Subject: Tracked firefighting robot with water cannon

Hello,

We equip and maintain vehicles for industrial fire brigades. Tank farms, tunnels and recycling yards are too dangerous for crews, so we want a tracked, radio-controlled water cannon robot. We expect to sell 40 a year at a middle price. Our fitters will repair it with hand tools and a welding set, and they want to lift the whole cannon off in one piece.

It must deliver 80 L/s of water with 14 bar at its inlets and throw it at least 65 m. It must also lay foam, at least 24 L/s of mix. Nothing carrying water may see more than 16 bar. Our hoses are 75 mm with Storz B couplings, and each brings about 15 L/s.

The jet has to clear walls and parked lorries, so on level ground it should leave at least 3 m up. We need to aim 150° to either side, and from 5° below level to 80° above. The machine must stand firm at full flow, also on ground that slopes 5°.

Lowered, it has to pass gates 1.85 m wide and 2.65 m high. Our trailer carries 3.8 t. It should drive at 7 km/h, climb a 15° ramp with hoses in tow, and work hard for two hours without refuelling.

The operator stands up to 500 m away and needs to see where the machine goes and where the jet lands. If the link is lost, the machine must stop and the water must shut off by itself. There must be a stop on the machine too.

It works in heat, soot, spray and frost. Electrics should be 24 V like our trucks, and protected to IP65. Water must not stay in it over a winter night.

Please send us a proposal.

Regards

The designer's answer:

**What the jet does to the machine**

At 14 bar on the inlets I allow 4 bar of loss to the cannon's foot and 3 bar more to the nozzle, which leaves 7 bar there. Water then leaves at √(2 × 700,000 / 1,000) = 37 m/s, and 80 kg/s × 37 m/s pushes back with 3.0 kN. At 16 bar it is about 3.4 kN, so I design for 3.6 kN. The losses are estimates until a flow test.

That force acts more than 3 m above the ground on a machine that must fit a 1.85 m gate. It governs the layout more than the driving does.

**Getting the jet above 3 m**

A cannon bolted to the deck would have its tilt axis at about 1.4 m. A telescopic mast gets high enough, but it needs sliding seals in the waterway, and 16 bar on an 86 mm bore drives it apart with 9.3 kN. I choose two lift arms on towers at the rear, 1,680 mm between pins, swinging from 12° below level to 45° above. The tilt axis then reaches 3.49 m, and the lowered machine is 2.37 m high.

Arms alone would lean the cannon by 57° over that travel. A slimmer link, 290 mm above each arm and of equal length, makes a parallelogram that keeps the pan axis upright. A U-shaped saddle ties both arms together and carries the cannon.

**Staying upright**

With the jet 10° down at full lift, the tipping moment about the rear idlers is 3.6 kN × 3.59 m = 12.9 kN m. The estimated weight holds with 33 kN × 0.61 m = 20 kN m, a factor of about 1.5. To keep that factor on slopes, the controller limits the lift to 33° on a slope of 5°, to 20° on 10° and to level on 15°.

Braking hard in reverse with the arms up is worse than the jet. The tracks are therefore held to 0.5 m/s while the arms are above level or a valve is open, and a second channel trips at 0.6 m/s.

**Tracks and power**

Two hours at 50 kW would need 100 kWh of battery, and a place to charge it. A diesel burns about 14 L/h at full power. Its tank holds 40 L, of which the suction reaches about 35, enough for 2.5 h. The engine drives a tandem pump for the tracks and a gear pump for the arms.

Each 320 mm rubber track has a bought hydraulic motor with gearbox and spring brake. At 2,200 N m and a pitch radius of 205 mm, the two pull 21 kN. The 15° ramp takes 33 kN × 0.26 = 8.6 kN, and rolling about 3 kN. The rest is for the hoses. At 103 rpm the 15-tooth sprocket gives 8 km/h.

**Lifting**

The estimated load on the arms is 6.3 kN m from saddle and cannon full of water, 2.3 from the arms and links, and at most 3.6 kN × 1.68 m = 6.0 from the jet: 14.6 kN m in all. Two 63 mm cylinders at 180 bar push 56 kN each. On their shortest lever of 290 mm they are rated at 15 kN m each, so they have about twice what is needed. Load-holding valves keep the arms up if a hose bursts. Arms and links turn in composite bushes on 40 mm pins of chromed 42CrMo4. A cylinder's full force shears its pin at 56,000 / 2,494 = 22 MPa.

**Bringing the water up**

At 15 L/s a hose, 80 L/s takes six inlets, three on each side. Each side has a stainless header of 150 × 100 × 10 box section. Its flat walls see 1.6 × 130² / (2 × 10²) = 135 MPa at the corners, where 304 yields at about 210. That sum leaves out the port holes; the wall between them has to be worked out before release. A braided hose on each side spans the moving arms, and the two streams meet in a collector inside the saddle.

Relief valves on the headers open at 15 bar and pass 30 L/s each at 16. Drain valves at the collector's lowest point and in each header's floor open when the pressure is off. Without its own, a header would keep 24 mm of water below its lowest inlet. A 4 mm bore through each relief valve's poppet empties the bend above it, and loses 0.4 L/s at 14 bar.

**A cannon with two loops**

With a single side pipe, one swivel would carry the head and the jet's push alone. I split the water into two 180° loops that meet again in the upper tee. The jet then lies in the plane of the pan axis, and the swivels' thrusts oppose each other. Each is 1.6 MPa × 6,082 mm² = 9.7 kN, on a bearing good for 35 kN static.

The head has two outlets: a round nozzle with a sliding sleeve from jet to fog, and above it two foam jets in an oval barrel. Each has a butterfly valve that closes by itself without power.

**Turning and tilting it**

Pan uses a 72:1 worm drive. At 9 N m and 40 % efficiency it gives 260 N m, and its 4° lead angle locks it. The jet itself asks for almost nothing, and one blocked foam jet asks for 900 N × 0.07 m = 63 N m. The pan bearings work harder: their centres are 80 mm apart, and the upper one sees 3.6 kN × 485 / 80 = 22 kN. The lower one sees 18 kN, together with the water's lift of 1.6 MPa × 8,495 mm² = 13.6 kN. The supplier has to confirm the static rating in stainless steel.

For tilt, a hydraulic cylinder would need oil lines across the pan joint, so I take an electric ball-screw actuator with a brake. Its 8 kN on the shortest lever, 76 mm, gives about 600 N m. The foam jets need 1.8 kN × 0.286 m = 515 N m, or about 570 with weight and seals. That is the thinnest margin on the machine.

**Making 40 a year**

Hull, towers, arms and saddle are laser-cut steel plate, bent and welded, because no tooling pays at this volume. Outlines and holes come with the cutting, and pin collars are welded in line on mandrels. Pedestal, tees, loops and foam pipes are sand cast in A356: a pattern is affordable, and a core makes bends that would need many welds in pipe. Nozzle body, sleeve and swivels are turned from 6061, water pipes are bent from stainless tube, and the idlers are cast iron. Engine, pumps, tracks, drives, cylinders, bearings, valves and electronics boxes are bought.

**Wires, stops and sight**

The harness climbs the left tower and arm into the saddle. A loose loop follows the pan, and four leads are tied round the tilt axis so that they flex little. Outside leads run in fire sleeve. Cameras look ahead, astern and along the jet. A stop button on each tower, one on the console, or 0.5 s without radio opens the safety relay. That sets the brakes, stops the engine and lets the valves shut in 6 s.

**Building and servicing**

The hull is welded first, then the track units are built and bolted to it. Cylinders, arms, links and saddle follow, then engine, controls and tanks, the inlet boxes and the water lines. The cannon is pressure-tested on the bench and held by eight M16 bolts from below, reached through holes in the saddle, so it comes off whole. A lift-off grille and a deck hatch open on fluids, batteries and valves.

**Check against the brief**

- 80 L/s at 14 bar, 65 m throw: to be tested. I estimate 75 m.
- Foam, 24 L/s: 27 L/s by calculation, to be tested.
- 16 bar limit: missed. The relief valves spill 60 L/s together, so a pump that keeps forcing 80 L/s into a shut cannon would exceed it. Each must pass what its header's hoses bring, 3 × 15 = 45 L/s, with no more than 16 bar at the inlets, and may need a larger bend and socket.
- Hoses: met, six Storz B inlets.
- Jet height: met, 3.49 m on level ground and 3.2 m on a 5° slope.
- Aim: tilt −10° to +90°, pan 169° each way before the controller stops it. Above level the angles are met, but the tilt's thin margin under full foam and, with the arms low, the clearance to the water lines are to be tested. Below level it is missed in part, because the controller keeps the barrel off the posts and water lines. The posts' tops, with their lifting eyes, and the lines must sit lower, with no dip in the lines to hold water; how far has to be worked out for 5° below level at every arm height.
- Standing firm: factor 1.5 by estimate, to be tested. It relies on the controller's limits.
- Gates: met, 1.65 m wide and 2.37 m high with the cannon level.
- Mass: about 3.4 t estimated, to be weighed.
- Speed: met, 8 km/h, but only with the arms down and the water off.
- Ramp: 21 kN of pull against about 12 kN without hoses, by calculation. Whether the other 9 kN tows the filled hoses isn't shown: their drag has to be measured, and grip to be tested. Two hours' work: 2.5 h estimated, to be tested.
- Radio range: the set is rated for 1,000 m, to be tested on site. Views, link loss and stops: met on the machine; the operator's console and screen are still to be chosen.
- 24 V: met. IP65, heat and soot: to be tested.
- Frost: missed in part. Saddle, loops, lines, headers and the bends above the relief valves drain alone, but the operator must open each cannon valve in turn with the pressure off, to empty the pipes ahead of it, and about 60 mL stays in the upper tee, whose floor lies 7 mm below the swivels' bores, and about 24 mL in the collector, where the drain valve's thread stands 2.5 mm above the floor. The collector's cap must be of 12.7 mm plate, like the headers' floors. The tee and the pipe ahead of each cannon valve need an automatic drain valve like the collector's, and the barrel must be parked level or higher. Where these valves can sit, clear of the flange screws and the leads, has to be worked out.
- Cannon off in one piece: met.
- Repair with hand tools and welding: met for the steelwork; castings and bought units are replaced whole.
- Price: not costed.

The larger relief valves, the lower posts and water lines, the collector's thicker cap and the drains in the cannon's head are not in the model that follows yet; all of them must be made and tested before release.

design.py (build123d, millimetres) builds the pieces and their assembly, and ends with product, the parts list, where each made piece names the folder of its shop programs. Its other words: bodies: what moves as one, the first standing still; joins: how the copies of a body hold; joints: a tree, each at 0 in the pose drawn; stops: copies that meet at the end of a range; loops: pins that close a linkage; couples: gears, screws, belts and cables; cables: drawn only; order: each copy with the way it comes from, and how far; show: about six seconds of the product at work; yearly: how many are made in a year; spec: the ratings, loads, sizes and flows of such a product; drives: what moves each axis; tools: tool points with their payload. Part 1 of 6:

FILE: design.py
"""Tracked lifting fire robot with a twin-loop water cannon. x to the right, y forward from the towers' backs, z up."""

from math import acos, asin, atan, atan2, cos, degrees, hypot, pi, radians, sin, tan

from build123d import *


# ---- Stock and fasteners
T2, T3, T5, T6, T10, T13, T19, T32 = 1.9, 3.04, 4.76, 6.35, 9.53, 12.7, 19.05, 31.75  # plate gauges
BEND_R = {T2: 3, T3: 4, T6: 10, T10: 22, T13: 25}  # inside radius on the brake
CLEAR = {4: 4.5, 6: 6.6, 8: 9, 10: 11, 12: 13.5, 16: 17.5, 20: 22}  # clearance holes
PITCH = {4: 0.7, 6: 1, 8: 1.25, 10: 1.5, 12: 1.75, 16: 2, 20: 2.5}
HEX_HEAD = {10: (16, 6.4), 12: (18, 7.5), 16: (24, 10), 20: (30, 18)}  # across flats, height
CAP_HEAD = {4: (7, 3), 6: (10, 5), 8: (13, 6)}  # diameter, key
CLINCH_HOLE, DOWEL_D, DOWEL_SEAT, CASE_DOWEL_L, LOOP_DOWEL_L = 8.75, 8, 18, 40, 24
DOWEL_SLOT = (10, 8.02)  # clocks a piece on a dowel, however far that stands from the piece's spigot or other dowel
SIDES = (-1, 1)  # left, right

# ---- Hull and towers
HULL_X, HULL_LOW, FLOOR_Z, DECK_Z, NOSE_Y = 440, 255, 280, 750, 2300
CHIN = [(2130, HULL_LOW), (NOSE_Y, 425)]
TOWER_W, TOWER_TOP, TOWER_KNEE, TOWER_LEAN = 180, 1700, 1100, 130
TOWER_X, TOWER_OUT, TOWER_GAP = HULL_X + TOWER_W / 2, HULL_X + TOWER_W, TOWER_W - 2 * T13
TOWER_FRONT = [(345, TOWER_TOP, 40), (470, 1060, 200), (560, 850, 60)]
TOWER_FOOT = [(460, 705), (115, HULL_LOW)]  # 50 clear of the track
TOWER_CAP_Y = 280
LEAN = degrees(atan2(TOWER_LEAN, TOWER_TOP - TOWER_KNEE))
LAMP_D, LAMP_Z, LAMP_SCREW = 115, (1170, 1348, 1526), 42
HOSE_PORT, HOSE_PORT_D = (220, 800), 130  # oil hoses and wires pass into the towers here
CHANNEL_W, CHANNEL_H = 120, 80
CHANNEL_HOLE_X, CHANNEL_HOLE_Y = (-300, 0, 300), 24
STUB_Y, STUB_Z, STUB_BOX = (1400, 1800), 330, (200, 120, 8)  # the track frames' cross members
MOUNT_BOLTS = [(y, z) for y in (-135, 135) for z in (315, 415)]
DECK_BEAM_Y, TOP_BEAM_Y, LEDGE_W = 1130, 250, 50
DRAIN_X, DRAIN_Y, DRAIN_D = 380, (1300, 1600, 2000), 30  # each bay between the floor channels drains
SKID_X, SKID = 545, [(-98, 343), (-35, HULL_LOW), (0, HULL_LOW)]
TOW_EYE_X = HULL_X - 20  # beside the side plates, which take the pull

# ---- Covers
HOOD_X, HOOD_TOP = 433, 1400
HOOD = [(-61, 1156), (-25, 1275), (135, HOOD_TOP), (930, HOOD_TOP), (1075, DECK_Z + T3), (DECK_BEAM_Y - 2, DECK_Z + T3)]
EXHAUST, EXHAUST_D, EXHAUST_WALL, EXHAUST_R, EXHAUST_RISE, EXHAUST_TAIL, EXHAUST_TURN = (90, 400, 1240), 42.4, 2.6, 65, 200, 60, 50
VENT, VENT_SLOT, VENT_GRID, COVER_LAP = (720, 540), (168, 18), (180, 28, 4, 19), 30  # with the sides' slots 0.28 m2 let the cooling air out
HATCH, HATCH_Y = (740, 500), 1590
DOOR_X, DOOR_Y, DOOR_LOW, DOOR_KNEE, DOOR_DEEP = 525, -100, 350, 823, 94
DOOR_UPPER, DOOR_LEAN, DOOR_TOP_X = 321, 7, 436
LOUVRE_Z, LOUVRE_PITCH, LOUVRE_H, LOUVRE_X, LOUVRE_STEP = 508, 70, 36, 385, 13
LOUVRES_LOW, LOUVRES_HIGH, BLADE_W, BLADE_RISE = 5, 4, 30, 20
HINGE_D, HINGE_L, HINGE_Z = 20, 120, (450, 740)
HINGE_AT = (-DOOR_X - HINGE_D / 2, -HINGE_D / 2)
LATCH_AT, LATCH_CUT, LATCH_SCREW, CAM_DEPTH = (462, 710), (56, 104), 62, 44
DOOR_SWING = 74

# ---- Undercarriage
TRACK_X, TRACK_W, TRACK_T, TREAD_H, TRACK_PITCH, TRACK_LINKS = 665, 320, 55, 19, 86, 56
GUIDE_X, GUIDE_H = (33, 52), 30
IDLER_R, IDLER_RIM, ROLLER_R, HUB_HALF = 165, 62, 90, 90
IDLERS = [(y, TRACK_T + IDLER_R) for y in (430, 2170)]
ROLLERS = [(780 + 345 * i, TRACK_T + ROLLER_R) for i in range(4)]
SPROCKET, SPROCKET_R, SPROCKET_TEETH, TOOTH_H = (700, 530), 190, 15, 24
CORD_DEPTH = SPROCKET_TEETH * TRACK_PITCH / (2 * pi) - SPROCKET_R  # the track's pitch line, 4814 round the wheels for 56 x 86 = 4816
FRAME_HALF, FRAME_END, FRAME_TOP = 101, 1940, 395
SLIDER_Z, SLIDER_Y, YOKE_Y, BULKHEAD_Y, RECOIL = 316, 1640, 1975, 1300, 35
AXLE_D, AXLE_SEAT, WHEEL_BORE, SPACER_D, BEARING_BACK, SHIM_T, AXLE_DRAW = 40, 40.3, 80, 50, 77.75, 1, 1
IDLER_HOLES, IDLER_HOLE_D, IDLER_NIPPLE = (210, 6), 25, (58.2, 0, 45)
WINDOW_AT, WINDOW, WINDOW_SCREW = (BULKHEAD_Y - 85, SLIDER_Z - 5), (90, 60), 58  # a grease gun reaches the adjuster here
TAPER_W, BALL_W = 19.75, 18  # bearings 30208 and 6208
DRIVE_PILOT, DRIVE_PCD, DRIVE_BOLTS, DRUM_D, SPROCKET_PCD, SPROCKET_BOLTS = 180, 216, 8, 230, 260, 10
DRIVE_FACE = -FRAME_HALF - T13  # from the track's middle, outward
STANDOFF_D, STANDOFF_PILOT, STANDOFF_THREAD = 50, (20, 10), 24
STANDOFFS = [(y, z) for y in (-160, 160) for z in (-200, -10)]  # from the sprocket's axis

# ---- Lift linkage
ARM_PIVOT, ARM_L, LINK_RISE, LIFT, LIFT_RANGE = (270, 1300), 1680, 290, 33, (-12, 45)
LINK_PIVOT, RAM_FOOT = (ARM_PIVOT[0], ARM_PIVOT[1] + LINK_RISE), (390, 960)
JOGGLE, JOGGLE_FROM, JOGGLE_TO = 130, 950, 1250
ARM_W, ARM_ROOT, ARM_TIP, LINK_W, LINK_H = 110, 95, 65, 76, 45
ARM_TAPER = degrees(atan2(ARM_ROOT - ARM_TIP, ARM_L))
LUG_AT, LUG_GAP = (840, -140), 61
PIN_D, PIN_PLAY, PIN_PROUD, KEEPER_EDGE, KEEPER_BOLT = 40, 0.15, 18, 14, (36, 30)
KEEPER_ROOM = 0.6  # on each side of the keeper in the pin's slot
COLLAR_D, COLLAR_SEAT, COLLAR_H, PIN_SEAT = 80, 60, 15, 40.1  # bored before welding: the pin has 0.25 of play for the 0.2 that the mandrel holds
BOSS_D, BUSH_D, BUSH_L, BOSS_L = 72, 44, 40, TOWER_GAP - 2 * COLLAR_H - 1
RAM_BORE, RAM_ROD, RAM_CLOSED, RAM_STROKE, RAM_BARREL = 63, 40, 667, 350, 590

# ---- Saddle, from the arm tips' pins
POST_X, SADDLE_Y, SADDLE_LOW, SADDLE_TOP, POST_LOW, POST_TOP = TOWER_X + JOGGLE, 130, 5, 366, -75, 835
SADDLE_X, SADDLE_FLOOR = POST_X - TOWER_W / 2, SADDLE_LOW + 10
SADDLE_DIP = [(295, SADDLE_TOP, 80), (360, 485)]
SHOULDER_Z, EAR_Z = 565, 715
PAD_D, FOOT_T, FOOT_RECESS = 230, 18, 5  # pad and flange are faced from 19.05 plate
PAD_Z = SADDLE_TOP + FOOT_T
FOOT_D, FOOT_PCD, FOOT_BOLTS = 220, 180, 8  # flange DN100 PN16
COLLECTOR, COLLECTOR_LOW, FEED_Z = (120, 10), 65, 210  # flat walls for 16 bar
PORT_D, PORT_PITCH, PORT_L, SPRAY_Z, GAUGE_Z = 20, 1.5, 12, 135, 90  # drain, spray and pressure ports
SPRAY_TOP, SPRAY_FRONT, SPRAY_FLOOR = (215, 85), (470, 150), (480, -70)  # over the turret, as a curtain ahead, and down on deck and tracks
HAND_HOLE, HAND_HOLE_AT = (110, 70), (125, 290)  # a ratchet reaches the foot bolts over the feed pipes

# ---- Water lines
PIPE_D, PIPE_WALL, PIPE_R, ELBOW_R, LINE_D = 76.1, 4, 115, 95, 82
UNION_X, UNION_Z, DOWN_X = 675, 665, 435
SOCKET_D, SOCKET_L, G_THREAD, G_PITCH, G_LENGTH = 88, 45, 75.18, 2.309, 22  # G 2 1/2
HEADER, HEADER_Y, HEADER_Z = (150, 100, 10), 35, (622, 1025)  # flat walls for 16 bar
INLET_X, INLET_OUT, INLET_Z, INLET_R = TOWER_OUT + T13 + HEADER[0] / 2, 795, (680, 820, 960), 20
INLET_BOX = [(-40, 600), (-40, 1080), (400, 1080), (400, 760), (130, 600)]
INLET_BOLTS = [(60, 1104), (400, 1104), (60, 576), (300, 660)]
RISER_Y, RISER_Z = 270, (900, 1100)
FITTING_L, STORZ_D, STORZ_L = 110, 118, 42  # Storz B
RELIEF_Z, RELIEF_D, RELIEF_L = 805, 84, 100  # a relief valve on each header spills to the ground
GUIDE_AT, GUIDE_RISE, GUSSET_H, FACE_HOLE_Z = (700, 220, 1535), 20, 90, 1032
GUIDE_EYE = (120, LINE_D + 24)  # oblong, so that the lugs of the line's end fitting pass through it
HOSED = (2, 4)

# ---- Cannon, from the saddle's pad
WATER_D, WAY_D, FLANGE_D, FLANGE_PCD, FLANGE_HUB, FLANGE_BOLTS, CAST_FLANGE, TURNED_FLANGE = 86, 102, 170, 146, 128, 6, 14, 12
SEAL_D, SEAL_DEPTH = 100.2, 2.4  # recess of O-ring 94 x 3
PILOT_D, PILOT_L = 92, 6  # centres a swivel on its casting
CASE_D, CASE_Z, CASE_FLOOR, CASE_ROOM, CASE_PCD = 285, (40, 112), 18, 232, 260
LID_TOP = CASE_Z[1] + T10
CASE_SCREWS, CASE_PINS, CASE_SEAL = [45 * i for i in range(1, 8)], (112.5, 292.5), (150, 12)
MODULE, WHEEL_TEETH, WHEEL_W, WORM_D, WORM_Z, WORM_L, BACKLASH = 3, 72, 28, 42, 80, 70, 0.2
LEAD_ANGLE = degrees(atan(MODULE / WORM_D))
RIM_D, RIM_BORE, RIM_PCD, RIM_SCREWS, HUB_FLANGE = 227, 150, 176, 6, (196, 8)
WHEEL_D = MODULE * WHEEL_TEETH / cos(radians(LEAD_ANGLE))
WORM_X, WORM_LEAD = (WHEEL_D + WORM_D) / 2, pi * WHEEL_D / WHEEL_TEETH
WORM_HALF, WORM_BORE, WORM_SEAT, WORM_BEARING, WORM_SCREW, WORM_END = 118, 52, 88, 15, 24, 16  # bearings 6205
SPINDLE_D, SPINDLE_FOOT, SPINDLE_NOSE, SPINDLE_TOP, PAN_BEARING_D, PAN_BEARING_W, PAN_SPAN = 110, 125, 104, 264, 150, 20, 100  # bearings 6922
SPINDLE_GAP = 0.3  # round the spindle's nose: the pedestal leans on its bearings under the jet and still touches only the O-rings
KEY = (14, 9, 40)
PEDESTAL_FLANGE, PEDESTAL_TOP = 14, 325
TEE_Z, TEE_X, LOOP_X, LOOP_R, LOOP_LEAN, TILT = 400, 190, 305, 125, 30, 20
HEAD_X, SWIVEL_L, SWIVEL_D, SWIVEL_NOSE, TILT_BEARING = 140, 110, 130, 88, (90, 116, 13)  # thin-section four-point bearings
SWIVEL_SEAT, NUT_THREAD, NUT_PITCH, NUT_Z = 38, 120, 1.5, (13, 20, 33)  # the ring nut: back, collar, end of its thread
SWIVEL_FLOAT, RIB_D, RIB_GAP, RIB_Z = 0.5, 125, 6, (54, 68, 82)
TILT_AT = (-2 * LOOP_R * sin(radians(LOOP_LEAN)), TEE_Z + 2 * LOOP_R * cos(radians(LOOP_LEAN)))
TILT_FOOT, LEVER_R, LEVER_ANGLE, FORK_GAP, FORK_PIN = (-215, 92), 120, 138, 22, 12  # the lever stands square to the actuator at mid range
TILTER_CLOSED, TILTER_STROKE, TILTER_CAN = 420, 200, 62
LEAD_D, HEAD_LEADS, TIE_W, TIE_T = 7, 4, 4.6, 0.4  # the leads that cross the tilt joint, and their ties
LOOP_TIE, TEE_TIE, TUBE_TIE_U = (60, 40), (70, -50), 360  # degrees round the loop and round its pipe; x and degrees from the jet; along the jet
PAN_STOP_R, PAN_STOP_PIN, PAN_STOP_SEAT = 128, (16, 45), 20
TILT_RANGE, PAN_RANGE = (-10, 90), 180 - degrees(asin((T19 + PAN_STOP_PIN[0]) / 2 / PAN_STOP_R))
OUTLET_U, VALVE_D, VALVE_L, VALVE_BORE, VALVE_SEAT = 130, 124, 46, 76, 2.5  # a recess in each flange centres the wafer
VALVE_GAP = VALVE_L - 2 * VALVE_SEAT
NECK_D, NECK_BORE, NECK_W, NECK_R, NECK_RISE, NECK_RUN = 82, 66, 58, 115, 25, 112
MANIFOLD_RUN, MANIFOLD_X, MANIFOLD_D, MANIFOLD_BORE, JET_X = 140, 160, 68, 48, 70
FOAM_FROM, FOAM_L, FOAM_SIDE_R, FOAM_TOP_R, FOAM_TOP_ARC, FOAM_FLAT, VANE_X = 70, 420, 112, 400, 40, 6, 125
TUBE_D, TUBE_WALL, NOZZLE_U = 101.6, 6.35, 720
NOZZLE_L, NOZZLE_D, NOZZLE_SOCKET, THROAT_D, BAFFLE_D = 200, 120, 20, 70, 78  # the ring gap at the baffle, 2,400 mm2, passes 80 l/s at 7 bar: 10 at the cannon's foot, 14 at the inlets
NOZZLE_THREAD, NOZZLE_PITCH, LAND_D, ADAPTER_Z, SPIDER_Z = 100, 2, 104, -80, 20
SPIDER_T, JET_THREAD, JET_BORE = T19, 27, 20  # two jets pass 27 l/s of foam mix
SLEEVE_D, SLEEVE_FROM, SLEEVE_L, SLEEVE_STROKE, PUSH_R, COUPLER_L = 170, 95, 150, 30, 73, 38
GUIDE_RING_Z, GUIDE_RING_W, SLEEVE_GAP = (100, 184), 9.7, 0.3  # the sleeve runs on two PTFE rings and nowhere on metal
CANNON_BOX, CANNON_BOX_AT, BOARD, BOARD_HOLES = (180, 130, 70), (-25, 215), (150, 100, 1.6), (70, 45)

# ---- Power and control under the covers
CRANK_Z, ENGINE_Y, FAN_Z = 520, (240, 930), 760
ENGINE_FEET = [(x, y) for x in (-285, 285) for y in (340, 760)]
BUFFER_H, ENGINE_FOOT_T = 50, 12
PUMP_L, PUMP_BOLT, GEAR_PUMP_BOLT = 400, 73, 53  # SAE B and SAE A two-bolt faces
COOLER_FEET = [(x, y) for x in (-350, 350) for y in (26, 165)]
COOLER_Y, BAFFLE_SCREWS, BAFFLE_PORT, BAFFLE_PORT_D = (50, 140), [(x, z) for x in (-390, 390) for z in (400, 1100)], (-320, 1260), 20
BAFFLE_HOLE = 7.5  # for M6: the cooler's threads stray by 1.2 across its diagonal
TRAY_Y, TRAY_X, TRAY_Z = (1200, 2195), 425, FLOOR_Z + CHANNEL_H + T6
TANK, TANK_AT, TANK_EAR = (400, 300, 350), (210, 2015), 167  # 40 l
TANK_BOSS, FILLER_Y, FILLER_L = (60, 24, 48), 105, 70  # the fillers stand above the deck, ahead of the parked saddle
CLEANOUT, CLEANOUT_Y, CLEANOUT_LAP, GASKET_T = (260, 120), -30, 24, 2
TANK_DRAIN, PROBE_AT, PORT_PAD_D, DRAIN_WAY = (-40, -60), (168, 105), 44, 64
FILTER_AT, FILTER_SCREW, FILTER_PORTS = (-45, ENGINE_Y[1] - 110, 860), 62, [(45, 50, z) for z in (32, 80)]
BATTERY, BATTERY_AT, STRAP_EAR = (278, 175, 190), (-200, 1600), 205
STRAP_DRAW = 4  # under the strap's ears, so that its screws draw it down on the lowest L3 battery too
VALVES_AT, CONTROL_AT, CONTROL_BOX, ISOLATOR_AT = (280, 1275), (270, 1640), (280, 330, 130), (-200, 1275)
UNITS_Y, UNIT_SCREW, UNIT_H, PLUG_Y = (-100, 0, 100), 100, 36, (-28, 0, 28)
STOP_AT, LIGHT_AT, DEVICE_SCREW = (338, 1440), (200, 1655), 26
TILT_SENSOR_Y, LEVEL_AT, BRAKE_AT, AERIAL_AT, JUNCTION_AT = 420, (55, 1660), (-345, 1260), (290, 1660), (-250, 90)
LINK_SENSOR_Y = 800
NOSE_CAMERA_Z, JET_CAMERA_Y, REAR_CAMERA_SCREW, CLIP_AT, CLIP_REACH = 600, -135, 53, (-153, 0), 22


def polar(r, angle):
    return r * cos(radians(angle)), r * sin(radians(angle))


def circle_of(pcd, count, start=0.5):
    """Bolt places; with start 0.5 they straddle the x axis."""
    return [polar(pcd / 2, 360 * (i + start) / count) for i in range(count)]


def facing(at, way, x=None):
    """A place whose z points that way."""
    return Plane(origin=at, z_dir=way, x_dir=x).location


def outline(*corners, mode=Mode.ADD):
    """Sketches a polygon; a third number rounds that corner."""
    face = Face(Wire.make_polygon([corner[:2] for corner in corners]))
    for u, v, *r in corners:
        if r and r[0]:
            face = face.fillet_2d(r[0], [face.vertices().sort_by_distance((u, v, 0))[0]])
    add(face, mode=mode)


def mirrored(*half):
    """The right half of an outline, and its mirror image."""
    return [*half, *[(-u, *rest) for u, *rest in reversed(half)]]


def strip(path, t):
    """Sketches the section of a bent sheet that lies to the left of the path; a third number is that bend's inside radius."""
    ways = [atan2(b[1] - a[1], b[0] - a[0]) for a, b in zip(path, path[1:])]
    near, far = [], []
    for (u, v, *r), before, after in zip(path, [ways[0], *ways], [*ways, ways[-1]]):
        turn = (after - before + pi) % (2 * pi) - pi
        inside, middle, across = r[0] if r else BEND_R[t], before + turn / 2, t / cos(turn / 2)
        near.append((u, v, inside + t * (turn > 0) if turn else 0))
        far.append((u - across * sin(middle), v + across * cos(middle), inside + t * (turn < 0) if turn else 0))
    outline(*near, *reversed(far))


def fold(face, a, b, angle, t, height, height_b=None, r=None):
    """Bends up the edge a-b of a sheet whose outside is the plane face, and which lies to the right of a-b. Gives the new flange's plane, x along the edge from a."""
    start, end, up = face.from_local_coords(a), face.from_local_coords(b), face.z_dir
    hinge = Axis(start + up * (t + (r or BEND_R[t])), end - start)
    revolve(Face(Wire.make_polygon([start, end, end + up * t, start + up * t])), hinge, angle)
    flange = Plane(hinge.position + (start - hinge.position).rotate(hinge, angle), hinge.direction, up.rotate(hinge, angle))
    if height:
        with BuildSketch(flange) as leg:
            outline((0, 0), ((end - start).length, 0), ((end - start).length, height_b or height), (0, height))
        extrude(leg.sketch, t)
    return flange


def holes(places, d):
    with Locations(*places):
        Circle(d / 2, mode=Mode.SUBTRACT)


def turned(*profile, on=Plane.XY, mode=Mode.ADD):
    """Revolves a profile of (radius, height) about the plane's z."""
    with BuildSketch(Plane(on.origin, on.x_dir, -on.y_dir)) as section:
        outline(*profile)
    revolve(section.sketch, Axis(on.origin, on.z_dir), mode=mode)


def block(xs, ys, zs, r=0, along=Axis.Z, mode=Mode.ADD):
    box = Solid.make_box(xs[1] - xs[0], ys[1] - ys[0], zs[1] - zs[0], Plane((xs[0], ys[0], zs[0])))
    add(box.fillet(r, box.edges().filter_by(along)) if r else box, mode=mode)


def rod(a, b, d, mode=Mode.ADD):
    way = Vector(b) - Vector(a)
    add(Solid.make_cylinder(d / 2, way.length, Plane(a, z_dir=way)), mode=mode)


def bore(a, b, d):
    rod(a, b, d, Mode.SUBTRACT)


def both(v):
    return -v, v


def box_section(w, h, wall):
    RectangleRounded(w, h, 2 * wall)
    RectangleRounded(w - 2 * wall, h - 2 * wall, wall, mode=Mode.SUBTRACT)


def ring_profile(inner, outer, z0, z1, c=0.5):
    """A ring's section, by diameters, with its edges broken."""
    a, b = inner / 2, outer / 2
    return [(a + c, z0), (b - c, z0), (b, z0 + c), (b, z1 - c), (b - c, z1), (a + c, z1), (a, z1 - c), (a, z0 + c)]


def keeper_holes(pins):
    holes([(y + side * KEEPER_BOLT[0], z + KEEPER_BOLT[1]) for y, z in pins for side in SIDES], 10)


# ======== Hull and towers
TOWER_BACK = [(0, HULL_LOW), (0, TOWER_KNEE), (TOWER_LEAN, TOWER_TOP)]
TOWER_EDGE = [(*corner, BEND_R[T6] + T6) for corner in TOWER_BACK]
TOWER_PINS = [ARM_PIVOT, LINK_PIVOT, RAM_FOOT]
BELLY = [(0, FLOOR_Z - T13), (CHIN[0][0] - 5, FLOOR_Z - T13), (NOSE_Y - 12, CHIN[1][1] + 5), (NOSE_Y - 12, DECK_Z)]
LAMPS = [Pos(0, (z - TOWER_KNEE) * tan(radians(LEAN)), z) * Rot(90 - LEAN, 0, 0) for z in LAMP_Z]
HULL_BOLTS = [(y + dy, z) for y in STUB_Y for dy, z in MOUNT_BOLTS] + [(SPROCKET[0] + y, SPROCKET[1] + z) for y, z in STANDOFFS]
LEDGE_Y = BELLY[-1][0] - T13 - LEDGE_W / 2
TANK_DRAINS = [(x + TANK_DRAIN[0], TANK_AT[1] + TANK_DRAIN[1]) for x in both(TANK_AT[0])]


def make_hull_side():
    with BuildPart() as side:
        with BuildSketch(Plane.YZ):
            outline(*TOWER_EDGE, *TOWER_FRONT, (540, DECK_Z, 30), (NOSE_Y, DECK_Z, 10), (*CHIN[1], 50), (*CHIN[0], 50))
            holes(TOWER_PINS, COLLAR_SEAT + 0.4)
            keeper_holes([RAM_FOOT])
            holes([SPROCKET], DRIVE_PILOT + 10)
            holes([HOSE_PORT], HOSE_PORT_D)
            holes(HULL_BOLTS, CLEAR[16])
            holes([(y + dy, z) for y, z in (LIGHT_AT, AERIAL_AT) for dy in both(DEVICE_SCREW)], 6)
            holes([LIGHT_AT, AERIAL_AT], 14)
        extrude(amount=T13 / 2, both=True)
    return side.part


def make_tower_plate():
    with BuildPart() as plate:
        with BuildSketch(Plane.YZ):
            outline(*TOWER_EDGE, *TOWER_FRONT, *TOWER_FOOT)
            holes(TOWER_PINS, COLLAR_SEAT + 0.4)
            keeper_holes([ARM_PIVOT, LINK_PIVOT])
            holes(INLET_BOLTS, 12)
            holes([(STOP_AT[0], STOP_AT[1] + dz) for dz in both(DEVICE_SCREW + 20)], 6)
            holes([STOP_AT], 14)
        extrude(amount=T13 / 2, both=True)
    return plate.part


def make_tower_back():
    with BuildPart() as back:
        with BuildSketch(Plane.YZ):
            strip([(TOWER_CAP_Y, TOWER_TOP), *reversed(TOWER_BACK), (TOWER_FOOT[1][0] - 15, HULL_LOW)], T6)
        extrude(amount=TOWER_GAP / 2, both=True)
        with BuildSketch(*[Plane(lamp) for lamp in LAMPS]):
            Circle(10)
            with Locations(*[(x, 0) for x in both(LAMP_SCREW)]):
                Circle(3)
        extrude(amount=-T6, mode=Mode.SUBTRACT)
    return back.part


def make_tower_fender():
    """Closes the tower toward the track."""
    with BuildPart() as fender:
        with BuildSketch():
            outline(*mirrored((TOWER_GAP / 2, 10), (TOWER_GAP / 2, (Vector(TOWER_FOOT[0]) - Vector(TOWER_FOOT[1])).length)))
        extrude(amount=T6)
    return fender.part


def make_belly():
    """Floor, chin and front wall in one"""
    with BuildPart() as belly:
        with BuildSketch(Plane.YZ):
            strip(BELLY, T13)
        extrude(amount=HULL_X, both=True)
        with BuildSketch(Plane.XY.offset(FLOOR_Z)):
            with Locations(*ENGINE_FEET, *COOLER_FEET):
                Circle(6)
            with Locations((0, 560)):
                Circle(40)  # the sump drains here
            with Locations(*[(x, y) for x in both(DRAIN_X) for y in DRAIN_Y]):
                Circle(DRAIN_D / 2)
            with Locations(*TANK_DRAINS):
                Circle(DRAIN_WAY / 2)
        extrude(amount=-T13, mode=Mode.SUBTRACT)
        with BuildSketch(Plane.XZ.offset(-BELLY[-1][0])):
            with Locations((0, NOSE_CAMERA_Z)):
                Circle(7)
                with Locations(*[(x, 0) for x in both(DEVICE_SCREW + 14)]):
                    Circle(3)
        extrude(amount=T13, mode=Mode.SUBTRACT)
    return belly.part


def make_cross_channel():
    """Ties the sides together at the floor, under the deck and between the towers"""
    with BuildPart() as channel:
        with BuildSketch(Plane.YZ):
            strip([(CHANNEL_W / 2, -CHANNEL_H), (CHANNEL_W / 2, 0), (-CHANNEL_W / 2, 0), (-CHANNEL_W / 2, -CHANNEL_H)], T6)
        extrude(amount=HULL_X, both=True)
        with Locations(*[(x, y) for x in CHANNEL_HOLE_X for y in both(CHANNEL_HOLE_Y)]):
            Hole(3, T6)
    return channel.part


def make_deck_ledge():
    """On the front wall"""
    with BuildPart() as ledge:
        with BuildSketch():
            Rectangle(2 * TRAY_X, LEDGE_W)
            holes([(x, 0) for x in CHANNEL_HOLE_X], 6)
        extrude(amount=-T13)
    return ledge.part


def make_rear_skid():
    with BuildPart() as skid:
        with BuildSketch(Plane.YZ):
            strip([SKID[0], (SKID[1][0], SKID[1][1] + 17), (0, SKID[1][1] + 17)], T6)
        extrude(amount=SKID_X, both=True)
    return skid.part


def make_skid_end():
    with BuildPart() as end:
        with BuildSketch(Plane.YZ):
            outline((SKID[0][0] - 5, SKID[0][1], 3), (SKID[1][0] - 3, SKID[1][1] + 12, 15), (0, SKID[1][1] + 12), (0, SKID[0][1]))
        extrude(amount=T6 / 2, both=True)
    return end.part


def make_tow_eye():
    with BuildPart() as eye:
        with BuildSketch(Plane.YZ):
            outline((0, -70), (100, -45, 40), (100, 45, 40), (0, 70))
            holes([(55, 0)], 44)
        extrude(amount=T19 / 2, both=True)
    return eye.part


GUIDE_REACH = (GUIDE_AT[0] - TOWER_OUT) / cos(radians(GUIDE_RISE))
GUIDE_ROOT = GUIDE_AT[2] - GUIDE_REACH * sin(radians(GUIDE_RISE))


def make_hose_guide():
    """x from the tower, along its upper face."""
    with BuildPart() as guide:
        with BuildSketch():
            outline((0, -50), (GUIDE_REACH + 68, -74, 60), (GUIDE_REACH + 68, 74, 60), (0, 50))
            with Locations((GUIDE_REACH, 0)):
                SlotOverall(*GUIDE_EYE, mode=Mode.SUBTRACT)
        extrude(amount=-T6)
    return guide.part


def make_guide_gusset():
    top = -T6 / cos(radians(GUIDE_RISE))
    x, z = polar(26, GUIDE_RISE)
    with BuildPart() as gusset:
        with BuildSketch(Plane.XZ):
            outline((0, top), (0, -GUSSET_H), (7, -GUSSET_H), (x, top - 5), (x, top + z))
        extrude(amount=T6 / 2, both=True)
    return gusset.part


COLLAR_PROFILE = [(PIN_SEAT / 2 + 1, 0), (COLLAR_SEAT / 2 - 1, 0), (COLLAR_SEAT / 2, 1), (COLLAR_SEAT / 2, T13), (COLLAR_D / 2, T13), (COLLAR_D / 2, T13 + COLLAR_H - 1),
                  (COLLAR_D / 2 - 1, T13 + COLLAR_H), (PIN_SEAT / 2 + 1, T13 + COLLAR_H), (PIN_SEAT / 2, T13 + COLLAR_H - 1), (PIN_SEAT / 2, 1)]


def make_pin_collar():
    with BuildPart() as collar:
        turned(*COLLAR_PROFILE)
    return collar.part


# ======== Covers
def hood_slope(i):
    """The middle of the hood's i-th panel, z outward."""
    (y0, z0), (y1, z1) = HOOD[i:i + 2]
    return Plane((0, (y0 + y1) / 2, (z0 + z1) / 2), (1, 0, 0), (0, z0 - z1, y1 - y0))


def knob_holes(opening):
    return [(x, y) for x in both((opening[0] + COVER_LAP) / 2) for y in both(opening[1] / 2 - 60)]


def cover_outline(opening):
    """Sketches a lift-off cover for that opening."""
    RectangleRounded(opening[0] + 2 * COVER_LAP, opening[1] + 2 * COVER_LAP, COVER_LAP)
    holes(knob_holes(opening), CLEAR[6])


HOOD_REAR, HOOD_FRONT = hood_slope(1), hood_slope(3)
HOOD_NUTS = [HOOD_FRONT.location * Pos(x, y) for x, y in knob_holes(VENT)] + [HOOD_REAR.location * Pos(x, 0) for x in both(REAR_CAMERA_SCREW)]


def make_hood():
    with BuildPart() as hood:
        with BuildSketch(Plane.YZ):
            strip(HOOD[::-1], T3)
        extrude(amount=HOOD_X, both=True)
        with BuildSketch(Plane.XY.offset(HOOD_TOP)):
            with Locations(*[(x, TOP_BEAM_Y + CHANNEL_HOLE_Y) for x in CHANNEL_HOLE_X]):
                Circle(CLEAR[6] / 2)
            with Locations((EXHAUST[0], EXHAUST[1] + 22)):
                SlotOverall(110, 60, rotation=90)
        extrude(amount=-T3, mode=Mode.SUBTRACT)
        with Locations(*[(x, DECK_BEAM_Y - CHANNEL_HOLE_Y, DECK_Z + T3) for x in CHANNEL_HOLE_X]):
            Hole(CLEAR[6] / 2, T3 + 1)
        with BuildSketch(HOOD_FRONT):
            RectangleRounded(*VENT, 10)
        extrude(amount=-T3, mode=Mode.SUBTRACT)
        with Locations(*HOOD_NUTS):
            Hole(CLINCH_HOLE / 2, T3)
        with Locations(HOOD_REAR):
            Hole(7, T3)
    return hood.part


def make_hood_grille():
    """Lets the cooling air out, and lifts off for dipstick, coolant and filters"""
    with BuildPart() as grille:
        with BuildSketch():
            cover_outline(VENT)
            with GridLocations(*VENT_GRID):
                SlotOverall(*VENT_SLOT, mode=Mode.SUBTRACT)
        extrude(amount=T3)
    return grille.part


def make_cooler_baffle():
    """Closes the bay round the cooler, so that no hot air comes back to its inlet"""
    low, window = FLOOR_Z + ENGINE_FOOT_T + 2, (380, 1140)
    with BuildPart() as baffle:
        with BuildSketch(Plane.XZ):
            outline(*mirrored((*window, 10), (window[0], low), (HULL_X - 2, low), (HULL_X - 2, HOOD_TOP - 70), (HOOD_X - 2, HOOD_TOP - 60), (HOOD_X - 2, HOOD_TOP - 6, 5)))
            holes(BAFFLE_SCREWS, BAFFLE_HOLE)
            holes([BAFFLE_PORT], BAFFLE_PORT_D)
        extrude(amount=-T3)
    return baffle.part


def make_hood_side():
    with BuildPart() as side:
        with BuildSketch(Plane.YZ):
            outline((380, HOOD_TOP), (*HOOD[3], BEND_R[T3] + T3), (HOOD[4][0] - 1, DECK_Z + 6), (500, DECK_Z + 6))
            with Locations((770, 960)):  # cooling air leaves here
                with GridLocations(160, 36, 2, 6):
                    SlotOverall(140, 18, mode=Mode.SUBTRACT)
        extrude(amount=T3 / 2, both=True)
    return side.part


def make_hood_cheek():
    with BuildPart() as cheek:
        with BuildSketch(Plane.YZ):
            outline(HOOD[0], *[(*corner, BEND_R[T3] + T3) for corner in HOOD[1:3]], (HOOD[2][0] + 25, HOOD_TOP), (60, HOOD[0][1]))
        extrude(amount=T3 / 2, both=True)
    return cheek.part


DECK_SCREWS = [(x, y) for y in (DECK_BEAM_Y + CHANNEL_HOLE_Y, LEDGE_Y) for x in CHANNEL_HOLE_X]
FILLER_HOLES, FILLER_HOLE_D, KNOB_D = [(x, TANK_AT[1] + FILLER_Y) for x in both(TANK_AT[0])], TANK_BOSS[0] + 8, 40


def make_deck():
    with BuildPart() as deck:
        with BuildSketch():
            outline(*mirrored((HULL_X + T13, DECK_BEAM_Y + 2, 5), (HULL_X + T13, NOSE_Y - 10, 15)))
            holes(DECK_SCREWS, CLEAR[6])
            holes(FILLER_HOLES, FILLER_HOLE_D)
            holes([ISOLATOR_AT], KNOB_D + 8)
            holes([(x, HATCH_Y + y) for x, y in knob_holes(HATCH)], 6)
            with Locations((0, HATCH_Y)):
                RectangleRounded(*HATCH, 20, mode=Mode.SUBTRACT)
        extrude(amount=T6)
    return deck.part


def make_deck_hatch():
    """Over batteries, fuses and valves"""
    with BuildPart() as hatch:
        with BuildSketch():
            cover_outline(HATCH)
        extrude(amount=T6)
    return hatch.part


def make_star_knob():
    with BuildPart() as knob:
        turned((0, -14), (3, -14), (3, 0), (6, 0), (6, 10), (16, 12), (16, 21, 3), (0, 21))
        with Locations((0, 0, 16)):
            with PolarLocations(17, 7):
                Cylinder(4, 14, mode=Mode.SUBTRACT)
    return knob.part


DOOR_FACE = Plane((0, DOOR_Y, 0), (-1, 0, 0), (0, 1, 0))
DOOR_UPPER_FACE = Plane(Pos(0, DOOR_Y + BEND_R[T3] + T3, DOOR_KNEE) * Rot(-DOOR_LEAN, 0, 0) * Pos(0, -BEND_R[T3] - T3, 0) * facing((0, 0, 0), (0, 1, 0), (-1, 0, 0)))
LOUVRES = [(DOOR_FACE, LOUVRE_Z + i * LOUVRE_PITCH, LOUVRE_X) for i in range(LOUVRES_LOW)]
LOUVRES += [(DOOR_UPPER_FACE, LOUVRE_Z + (LOUVRES_LOW + i) * LOUVRE_PITCH - DOOR_KNEE, LOUVRE_X - (i + 1) * LOUVRE_STEP) for i in range(LOUVRES_HIGH)]


def make_door():
    bend = BEND_R[T3] + T3
    x, top_x, low, leg = DOOR_X - bend, DOOR_TOP_X - bend, DOOR_LOW + bend, DOOR_DEEP - bend
    top_leg = leg - DOOR_UPPER * sin(radians(DOOR_LEAN))
    with BuildPart() as door:
        with BuildSketch(DOOR_FACE):
            outline(*mirrored((x, low), (x, DOOR_KNEE)))
            with Locations((-LATCH_AT[0], LATCH_AT[1])):
                RectangleRounded(*LATCH_CUT, 6, mode=Mode.SUBTRACT)
                holes([(0, v) for v in both(LATCH_SCREW)], CLEAR[6])
        extrude(amount=T3)
        fold(DOOR_FACE, (-x, low + 3), (-x, DOOR_KNEE - 4), 90, T3, leg)
        fold(DOOR_FACE, (x, DOOR_KNEE - 4), (x, low + 3), 90, T3, leg)
        fold(DOOR_FACE, (x - 3, low), (3 - x, low), 90, T3, 30)
        fold(DOOR_FACE, (-x, DOOR_KNEE), (x, DOOR_KNEE), DOOR_LEAN, T3, 0)
        with BuildSketch(DOOR_UPPER_FACE):
            outline(*mirrored((x, 0), (x, 12), (top_x, DOOR_UPPER)))
        extrude(amount=T3)
        fold(DOOR_UPPER_FACE, (-x, 12), (-top_x, DOOR_UPPER), 90, T3, leg - 2, top_leg)
        fold(DOOR_UPPER_FACE, (top_x, DOOR_UPPER), (x, 12), 90, T3, top_leg, leg - 2)
        fold(DOOR_UPPER_FACE, (4 - top_x, DOOR_UPPER), (top_x - 4, DOOR_UPPER), 90, T3, 30)
        for face, v, half in LOUVRES:
            with BuildSketch(face):
                with Locations((0, v)):
                    RectangleRounded(2 * half, LOUVRE_H, 4)
            extrude(amount=T3, mode=Mode.SUBTRACT)
    return door.part


def make_louvre_blade():
    with BuildPart() as blade:
        with BuildSketch(Plane.YZ):  # a foot on the slat, and a lip that rises inward
            strip([(-16, 0), (0, 0), polar(BLADE_W, 90 - BLADE_RISE)], T2)
        extrude(amount=LOUVRE_X + 5, both=True)
    return blade.part


def make_latch_strike():
    reach = -DOOR_Y - CAM_DEPTH
    with BuildPart() as strike:
        with BuildSketch(Plane.YZ):
            strip([(-reach - T3, 26), (-reach - T3, 0), (0, 0)], T3)
        extrude(amount=20, both=True)
    return strike.part


def make_door_buffer():
    """The latch draws the door's edge 2 mm into it"""
    with BuildPart() as buffer:
        block(both(10), (-8, 0), (DOOR_LOW + 30, DOOR_KNEE - 20))
    return buffer.part


def make_hinge_half(upper):
    """Weld-on bullet hinge 20 x 120, upright, its joint at z = 0."""
    with BuildPart() as half:
        if upper:
            turned((6.1, 0), (HINGE_D / 2, 0), (HINGE_D / 2, HINGE_L / 2, 7), (0, HINGE_L / 2), (0, 44), (6.1, 44))
        else:
            turned((0, -HINGE_L / 2), (HINGE_D / 2, -HINGE_L / 2, 7), (HINGE_D / 2, 0), (6, 0), (6, 40), (4, 42), (0, 42))
    return half.part


def make_latch_cup():
    w, h = LATCH_CUT
    with BuildPart() as cup:
        block(both(38), both(72), (0, 5), 8)
        block(both(w / 2 - 0.5), both(h / 2 - 0.5), (-26, 0), 6)
        block(both(w / 2 - 3), both(h / 2 - 4), (-20, 5), 6, mode=Mode.SUBTRACT)
        rod((0, 0, -26), (0, 0, 0.2 - CAM_DEPTH), 22)
        bore((0, 0, 0), (0, 0, -CAM_DEPTH), 12.2)
        with Locations(*[(0, v, 5) for v in both(LATCH_SCREW)]):
            Hole(CLEAR[6] / 2, 5)
    return cup.part


def make_latch_handle():
    with BuildPart() as handle:
        block(both(7), both(22), (-19.8, 2), 6)
        rod((0, 0, -19.8), (0, 0, -CAM_DEPTH), 12)
        block(both(10), (-46, 10), (-CAM_DEPTH - 4, -CAM_DEPTH), 9)
    return handle.part


def make_tail_lamp():
    r = LAMP_D / 2
    with BuildPart() as lamp:
        turned((0, 0), (r, 0), (r, 14), (r - 3, 14), (r - 8, 42, 14), (0, 48))
        with PolarLocations(r + 17.5, 8, 22.5):  # scalloped rim
            Cylinder(20, 28, mode=Mode.SUBTRACT)
        with Locations(*[(x, 0, 50) for x in both(LAMP_SCREW)]):
            CounterBoreHole(CLEAR[6] / 2, 6, 41, 50)
    return lamp.part


EXHAUST_PATH = [(0, 0), (0, EXHAUST_RISE), tuple(Vector(0, EXHAUST_RISE) + Vector(polar(EXHAUST_TAIL, 90 - EXHAUST_TURN)))[:2]]


def make_exhaust_pipe():
    with BuildPart() as pipe:
        with BuildLine(Plane.YZ):
            FilletPolyline(*EXHAUST_PATH, radius=EXHAUST_R)
        with BuildSketch():
            Circle(EXHAUST_D / 2)
            Circle(EXHAUST_D / 2 - EXHAUST_WALL, mode=Mode.SUBTRACT)
        sweep()
    return pipe.part


# ======== Undercarriage, each piece about the track's middle plane
def track_line(depth):
    """The closed line that runs so far outside the idlers' and the sprocket's rims."""
    wheels = [(*IDLERS[0], IDLER_R + depth), (*IDLERS[1], IDLER_R + depth), (*SPROCKET, SPROCKET_R + depth)]
    pairs = list(zip(wheels, wheels[1:] + wheels[:1]))
    normals = [degrees(atan2(b[1] - a[1], b[0] - a[0]) - acos((a[2] - b[2]) / hypot(b[0] - a[0], b[1] - a[1]))) for a, b in pairs]
    edges = []
    for (a, b), on, off in zip(pairs, normals, normals[1:] + normals[:1]):
        rim = [Vector(b[:2]) + Vector(polar(b[2], angle)) for angle in (on, on + (off - on) % 360 / 2, off)]
        edges += [Edge.make_line(Vector(a[:2]) + Vector(polar(a[2], on)), rim[0]), Edge.make_three_point_arc(*rim)]
    return Wire(edges)


def track_links(depth, shift=0.0):
    """A place at each link on that line, x along the track and y inward."""
    line = track_line(CORD_DEPTH)
    spots = [(line @ u, line % u) for u in ((i + shift) / TRACK_LINKS for i in range(TRACK_LINKS))]
    return [Location(at, (0, 0, degrees(atan2(way.Y, way.X)))) * Pos(0, CORD_DEPTH - depth) for at, way in spots]


def make_track():
    """Rubber track 320 x 86 x 56. The pockets between its steel cores are drawn as one groove"""
    with BuildPart() as track:
        with BuildSketch(Plane.YZ):
            add(Face(track_line(TRACK_T), [track_line(0)]))
        extrude(amount=TRACK_W / 2, both=True)
        with BuildSketch(Plane.YZ):
            add(Face(track_line(TOOTH_H + 0.1)))
        extrude(amount=T32 / 2 + 2, both=True, mode=Mode.SUBTRACT)
        for side, shift in zip(SIDES, (0, 0.5)):  # staggered tread blocks
            with BuildSketch(Plane.YZ):
                with Locations(*track_links(TRACK_T - TREAD_H, shift)):
                    outline(*mirrored((13, 0), (21, -TREAD_H - 4)))
            extrude(amount=side * TRACK_W / 2, mode=Mode.SUBTRACT)
        with BuildSketch(Plane.YZ.offset(GUIDE_X[0]), Plane.YZ.offset(-GUIDE_X[1])):  # guide horns
            with Locations(*track_links(0)):
                outline(*mirrored((20, -4), (8, GUIDE_H)))
        extrude(amount=GUIDE_X[1] - GUIDE_X[0])
    return track.part


def make_frame_plate():
    (rear_y, rear_z), low = IDLERS[0], ROLLERS[0][1] - 45
    with BuildPart() as plate:
        with BuildSketch(Plane.YZ):
            outline((rear_y - 60, rear_z - 50, 50), (rear_y - 60, rear_z + 65, 55), (SPROCKET[0] + 180, rear_z + 65, 80), (SPROCKET[0] + 290, FRAME_TOP, 40), (FRAME_END, FRAME_TOP, 8), (FRAME_END, low, 40),
                    (ROLLERS[0][0] - 80, low, 100))
            holes([IDLERS[0], *ROLLERS], AXLE_SEAT)
            with Locations(WINDOW_AT):
                SlotOverall(*WINDOW, mode=Mode.SUBTRACT)
                holes([(y, 0) for y in both(WINDOW_SCREW)], 6)
        extrude(amount=T13 / 2, both=True)
    return plate.part


def make_adjuster_cover():
    with BuildPart() as cover:
        with BuildSketch():
            SlotOverall(2 * WINDOW_SCREW + 28, WINDOW[1] + 16)
            holes([(x, 0) for x in both(WINDOW_SCREW)], CLEAR[6])
        extrude(amount=T3)
    return cover.part


ROOF_Z = SLIDER_Z + STUB_BOX[1] / 2 + 1 + T10
SLIDE_PATH = [(1650, ROOF_Z), (1750, 462), (1890, 434), (1922, ROOF_Z)]


def make_track_slide():
    """Stands between the rows of horns. The top run lands on it at 20 of sag, and however slack, its horns stay 12 over the yoke"""
    with BuildPart() as skid:
        with BuildSketch(Plane.YZ):
            strip(SLIDE_PATH, T6)
        extrude(amount=GUIDE_X[0] - 4, both=True)
    return skid.part


def make_frame_web():
    """Roof and floor of the yoke's guide."""
    with BuildPart() as web:
        with BuildSketch():
            outline(*mirrored((FRAME_HALF, BULKHEAD_Y - 10), (FRAME_HALF, FRAME_END - 10)))
        extrude(amount=T10 / 2, both=True)
    return web.part


def make_frame_tie():
    """Joins the frame's plates under the sprocket; mud falls through its holes"""
    rear, front = IDLERS[0][0] + IDLER_R + 35, BULKHEAD_Y - 30
    with BuildPart() as tie:
        with BuildSketch():
            outline(*mirrored((FRAME_HALF, rear), (FRAME_HALF, front)))
            with Locations((0, (rear + front) / 2)):
                with GridLocations(0, 200, 1, 3):
                    Circle(45, mode=Mode.SUBTRACT)
        extrude(amount=T10 / 2, both=True)
    return tie.part


def make_frame_bulkhead():
    with BuildPart() as bulkhead:
        with BuildSketch(Plane.XZ):
            Rectangle(2 * FRAME_HALF, STUB_BOX[1] + 2)
            Circle(CLEAR[20] / 2, mode=Mode.SUBTRACT)
        extrude(amount=-T19)
    return bulkhead.part


def make_motor_plate():
    with BuildPart() as plate:
        with BuildSketch(Plane.YZ):
            outline(*mirrored((195, 205 - SPROCKET[1], 15), (195, 20, 50), (70, 140, 100)))
            Circle(DRIVE_PILOT / 2 + 0.25, mode=Mode.SUBTRACT)
            holes(circle_of(DRIVE_PCD, DRIVE_BOLTS), CLEAR[12] + 0.5)
            holes(STANDOFFS, STANDOFF_PILOT[0] + 0.4)
        extrude(amount=T19 / 2, both=True)
    return plate.part


STUB_L, SLIDER_L = TRACK_X + DRIVE_FACE - HULL_X - T13 - T19, YOKE_Y - SLIDER_Y
STANDOFF_PROFILE = [(0, 0), (STANDOFF_D / 2 - 1, 0), (STANDOFF_D / 2, 1), (STANDOFF_D / 2, STUB_L), (STANDOFF_PILOT[0] / 2, STUB_L), (STANDOFF_PILOT[0] / 2, STUB_L + STANDOFF_PILOT[1] - 1),
                    (STANDOFF_PILOT[0] / 2 - 1, STUB_L + STANDOFF_PILOT[1]), (0, STUB_L + STANDOFF_PILOT[1])]


def make_motor_standoff():
    """Four tie the motor plate to the hull's side, which takes the track's pull"""
    with BuildPart() as standoff:
        turned(*STANDOFF_PROFILE)
        bore((0, 0, 0), (0, 0, STANDOFF_THREAD), 16)
    return standoff.part


def make_cross_stub():
    with BuildPart() as stub:
        with BuildSketch():
            box_section(*STUB_BOX)
        extrude(amount=STUB_L)
    return stub.part


def make_stub_plate():
    with BuildPart() as plate:
        with BuildSketch(Plane.YZ):
            outline(*mirrored((170, HULL_LOW, 15), (170, 448, 15)))
            holes(MOUNT_BOLTS, 16)
            holes([(0, STUB_Z)], 30)  # vent
        extrude(amount=T19 / 2, both=True)
    return plate.part

def make_yoke_slider():
    with BuildPart() as slider:
        with BuildSketch():
            box_section(*STUB_BOX)
        extrude(amount=SLIDER_L)
    return slider.part


def make_yoke_bridge():
    """Its top is cut down where the track's horns pass."""
    half = FRAME_HALF + T13 + 8
    with BuildPart() as bridge:
        with BuildSketch(Plane.XZ):
            outline(*mirrored((half, -112, 8), (half, 74, 8), (GUIDE_X[1] + 24, 74, 8), (GUIDE_X[1] + 12, STUB_BOX[1] / 2 + 2, 8)))
            Circle(10, mode=Mode.SUBTRACT)
        extrude(amount=-T19)
    return bridge.part


def make_yoke_cheek():
    y, z = IDLERS[1]
    with BuildPart() as cheek:
        with BuildSketch(Plane.YZ):
            outline((YOKE_Y + T19, SLIDER_Z - 105), (y + 55, z - 62, 45), (y + 55, z + 40, 50), (YOKE_Y + T19, SLIDER_Z + 66))
            holes([IDLERS[1]], AXLE_SEAT)
        extrude(amount=T13 / 2, both=True)
    return cheek.part


ADJUSTER_L = YOKE_Y - BULKHEAD_Y - T19


def make_adjuster_cylinder():
    """Grease cylinder inside its recoil spring; the coils are drawn as rings"""
    with BuildPart() as cylinder:
        turned((0, -62), (4, -62), (4, -45), (10, -45), (10, 0), (50, 0), (50, 16), (30, 16), (30, 380), (50, 380), (50, 396), (30, 396), (30, 520), (20.1, 520), (20.1, 400), (0, 400))
        with Locations(*[(0, 0, 30 + 30.5 * i) for i in range(12)]):
            Torus(38, 12)
    return cylinder.part


def make_adjuster_rod():
    with BuildPart() as ram:
        turned((0, 400 + RECOIL), (20, 400 + RECOIL), (20, ADJUSTER_L), (10, ADJUSTER_L), (10, ADJUSTER_L + 18), (0, ADJUSTER_L + 18))
    return ram.part


def hub_bore(shoulder, tight):
    """One end of a wheel's bore, from the mouth inward. The outer ring turns, so it sits tight: P7 for cups, N7 for ball bearings."""
    seat = (WHEEL_BORE - tight) / 2
    return [(seat + 1, HUB_HALF), (seat, HUB_HALF - 1), (seat, shoulder), (35, shoulder)]


def both_ends(*half):
    return [*half, *[(r, -z, *rest) for r, z, *rest in reversed(half)]]


WAIST_R, WAIST_HALF = ROLLER_R - GUIDE_H - 4, GUIDE_X[1] + 4
IDLER_PROFILE = both_ends((IDLER_R, IDLER_RIM / 2 - 3), (IDLER_R - 3, IDLER_RIM / 2), (IDLER_R - 18, IDLER_RIM / 2), (IDLER_R - 22, 11, 8), (60, 11, 12), (55, HUB_HALF), *hub_bore(BEARING_BACK - TAPER_W, 0.04))
ROLLER_PROFILE = both_ends((WAIST_R, WAIST_HALF), (ROLLER_R - 2, WAIST_HALF), (ROLLER_R, WAIST_HALF + 2), (ROLLER_R, HUB_HALF - 2), (ROLLER_R - 2, HUB_HALF), *hub_bore(BEARING_BACK - BALL_W, 0.02))
FRAME_OUT, SPACER_END = FRAME_HALF + T13, FRAME_HALF - SHIM_T
AXLE_HALF = FRAME_OUT - AXLE_DRAW  # short of the plates' outsides, so its bolts clamp plates, shims, spacers, inner rings and sleeve into one
AXLE_PROFILE = both_ends((AXLE_D / 2 - 0.01, AXLE_HALF - 2.5), (AXLE_D / 2 - 1, AXLE_HALF), (0, AXLE_HALF))
SPACER_PROFILE = ring_profile(AXLE_D + 0.05, SPACER_D, BEARING_BACK, SPACER_END, 0.8)
SPACER_GROOVE = (43.2, 92, 2.5)  # O-ring 40 x 2 shuts the way under the hub's seal
AXLE_SLEEVE_PROFILE = ring_profile(AXLE_D + 0.3, SPACER_D, *both(BEARING_BACK - BALL_W), 0.8)
AXLE_THREAD, NIPPLE_THREAD = 32, 8


def make_idler():
    """Its hub is greased through a nipple"""
    x, _, z = IDLER_NIPPLE
    with BuildPart() as idler:
        turned(*IDLER_PROFILE)
        with Locations(*circle_of(*IDLER_HOLES)):
            Hole(IDLER_HOLE_D / 2)
        bore(IDLER_NIPPLE, (x - NIPPLE_THREAD, 0, z), 6)
        bore(IDLER_NIPPLE, (0, 0, z), 5)
    return idler.part


def make_roller():
    with BuildPart() as roller:
        turned(*ROLLER_PROFILE)
    return roller.part


def make_axle():
    with BuildPart() as axle:
        turned(*AXLE_PROFILE)
        for end in SIDES:
            bore((0, 0, end * AXLE_HALF), (0, 0, end * (AXLE_HALF - AXLE_THREAD)), 16)
    return axle.part


def make_axle_spacer():
    d, z, w = SPACER_GROOVE
    with BuildPart() as spacer:
        turned(*SPACER_PROFILE)
        bore((0, 0, z), (0, 0, z + w), d)
    return spacer.part


def make_axle_sleeve():
    """Between a wheel's inner rings, so that the bolts' clamp does not pass through the balls or rollers"""
    with BuildPart() as sleeve:
        turned(*AXLE_SLEEVE_PROFILE)
    return sleeve.part


def make_axle_washer():
    with BuildPart() as washer:
        with BuildSketch():
            Circle(AXLE_D / 2 + 10)
            Circle(CLEAR[16] / 2, mode=Mode.SUBTRACT)
        extrude(amount=T13)
    return washer.part


SPROCKET_PILOT = DRUM_D + 0.2


def make_sprocket():
    tooth = [(SPROCKET_R - 4, -7.5, 14), (SPROCKET_R + TOOTH_H, -2.6, 4), (SPROCKET_R + TOOTH_H, 2.6, 4), (SPROCKET_R - 4, 7.5, 14)]
    with BuildPart() as sprocket:
        with BuildSketch():
            outline(*[(*polar(r, angle + 360 * i / SPROCKET_TEETH), blend) for i in range(SPROCKET_TEETH) for r, angle, blend in tooth])
            Circle(SPROCKET_PILOT / 2, mode=Mode.SUBTRACT)
            holes(circle_of(SPROCKET_PCD, SPROCKET_BOLTS), CLEAR[12])
        extrude(amount=T32 / 2, both=True)
    return sprocket.part


MOTOR_END, MOTOR_PORT_X, MOTOR_PORT_Y, MOTOR_PORT_Z = 370 - TRACK_X, 400, 76, 28


def make_travel_motor():
    """The fixed part: piston motor, brake and spindle. z points outward, y forward."""
    with BuildPart() as motor:
        turned((0, MOTOR_END), (74, MOTOR_END, 10), (78, DRIVE_FACE - 60), (DRIVE_PILOT / 2, DRIVE_FACE - 40), (DRIVE_PILOT / 2, DRIVE_FACE), (120, DRIVE_FACE), (120, DRIVE_FACE + 18), (70, DRIVE_FACE + 18),
               (70, 60), (80, 60), (80, 80), (0, 80))
        for x in both(MOTOR_PORT_Z):
            rod((x, 0, MOTOR_PORT_X - TRACK_X), (x, MOTOR_PORT_Y, MOTOR_PORT_X - TRACK_X), 34)
        for x, y in circle_of(DRIVE_PCD, DRIVE_BOLTS):
            bore((x, y, DRIVE_FACE), (x, y, DRIVE_FACE + 18), 12)
    return motor.part


def make_travel_drum():
    """The turning part: ring gear, planet stages and cover."""
    r, seat = DRUM_D / 2, -T32 / 2
    with BuildPart() as drum:
        turned((70.1, DRIVE_FACE + 18.3), (r, DRIVE_FACE + 18.3), (r, seat - 20), (145, seat - 20), (145, seat), (r, seat), (r, 20), (r - 6, 26), (r - 6, 118, 8), (70, 118), (66, 128), (0, 128),
               (0, 80.3), (80.3, 80.3), (80.3, 59.8), (70.1, 59.8))
        with Locations(*[(x, y, 120) for x, y in circle_of(180, 12)]):
            Cylinder(6, 6)
        for x, y in circle_of(SPROCKET_PCD, SPROCKET_BOLTS):
            bore((x, y, seat), (x, y, seat - 20), 12)
    return drum.part


# ======== Lift arms and parallel links: y from the tower's pin toward the saddle's
def joggled(x, t, start, end):
    """The path of a plate's right face, for a plate whose middle starts at x."""
    return [(x + t / 2, start), (x + t / 2, JOGGLE_FROM), (x + t / 2 + JOGGLE, JOGGLE_TO), (x + t / 2 + JOGGLE, end)]
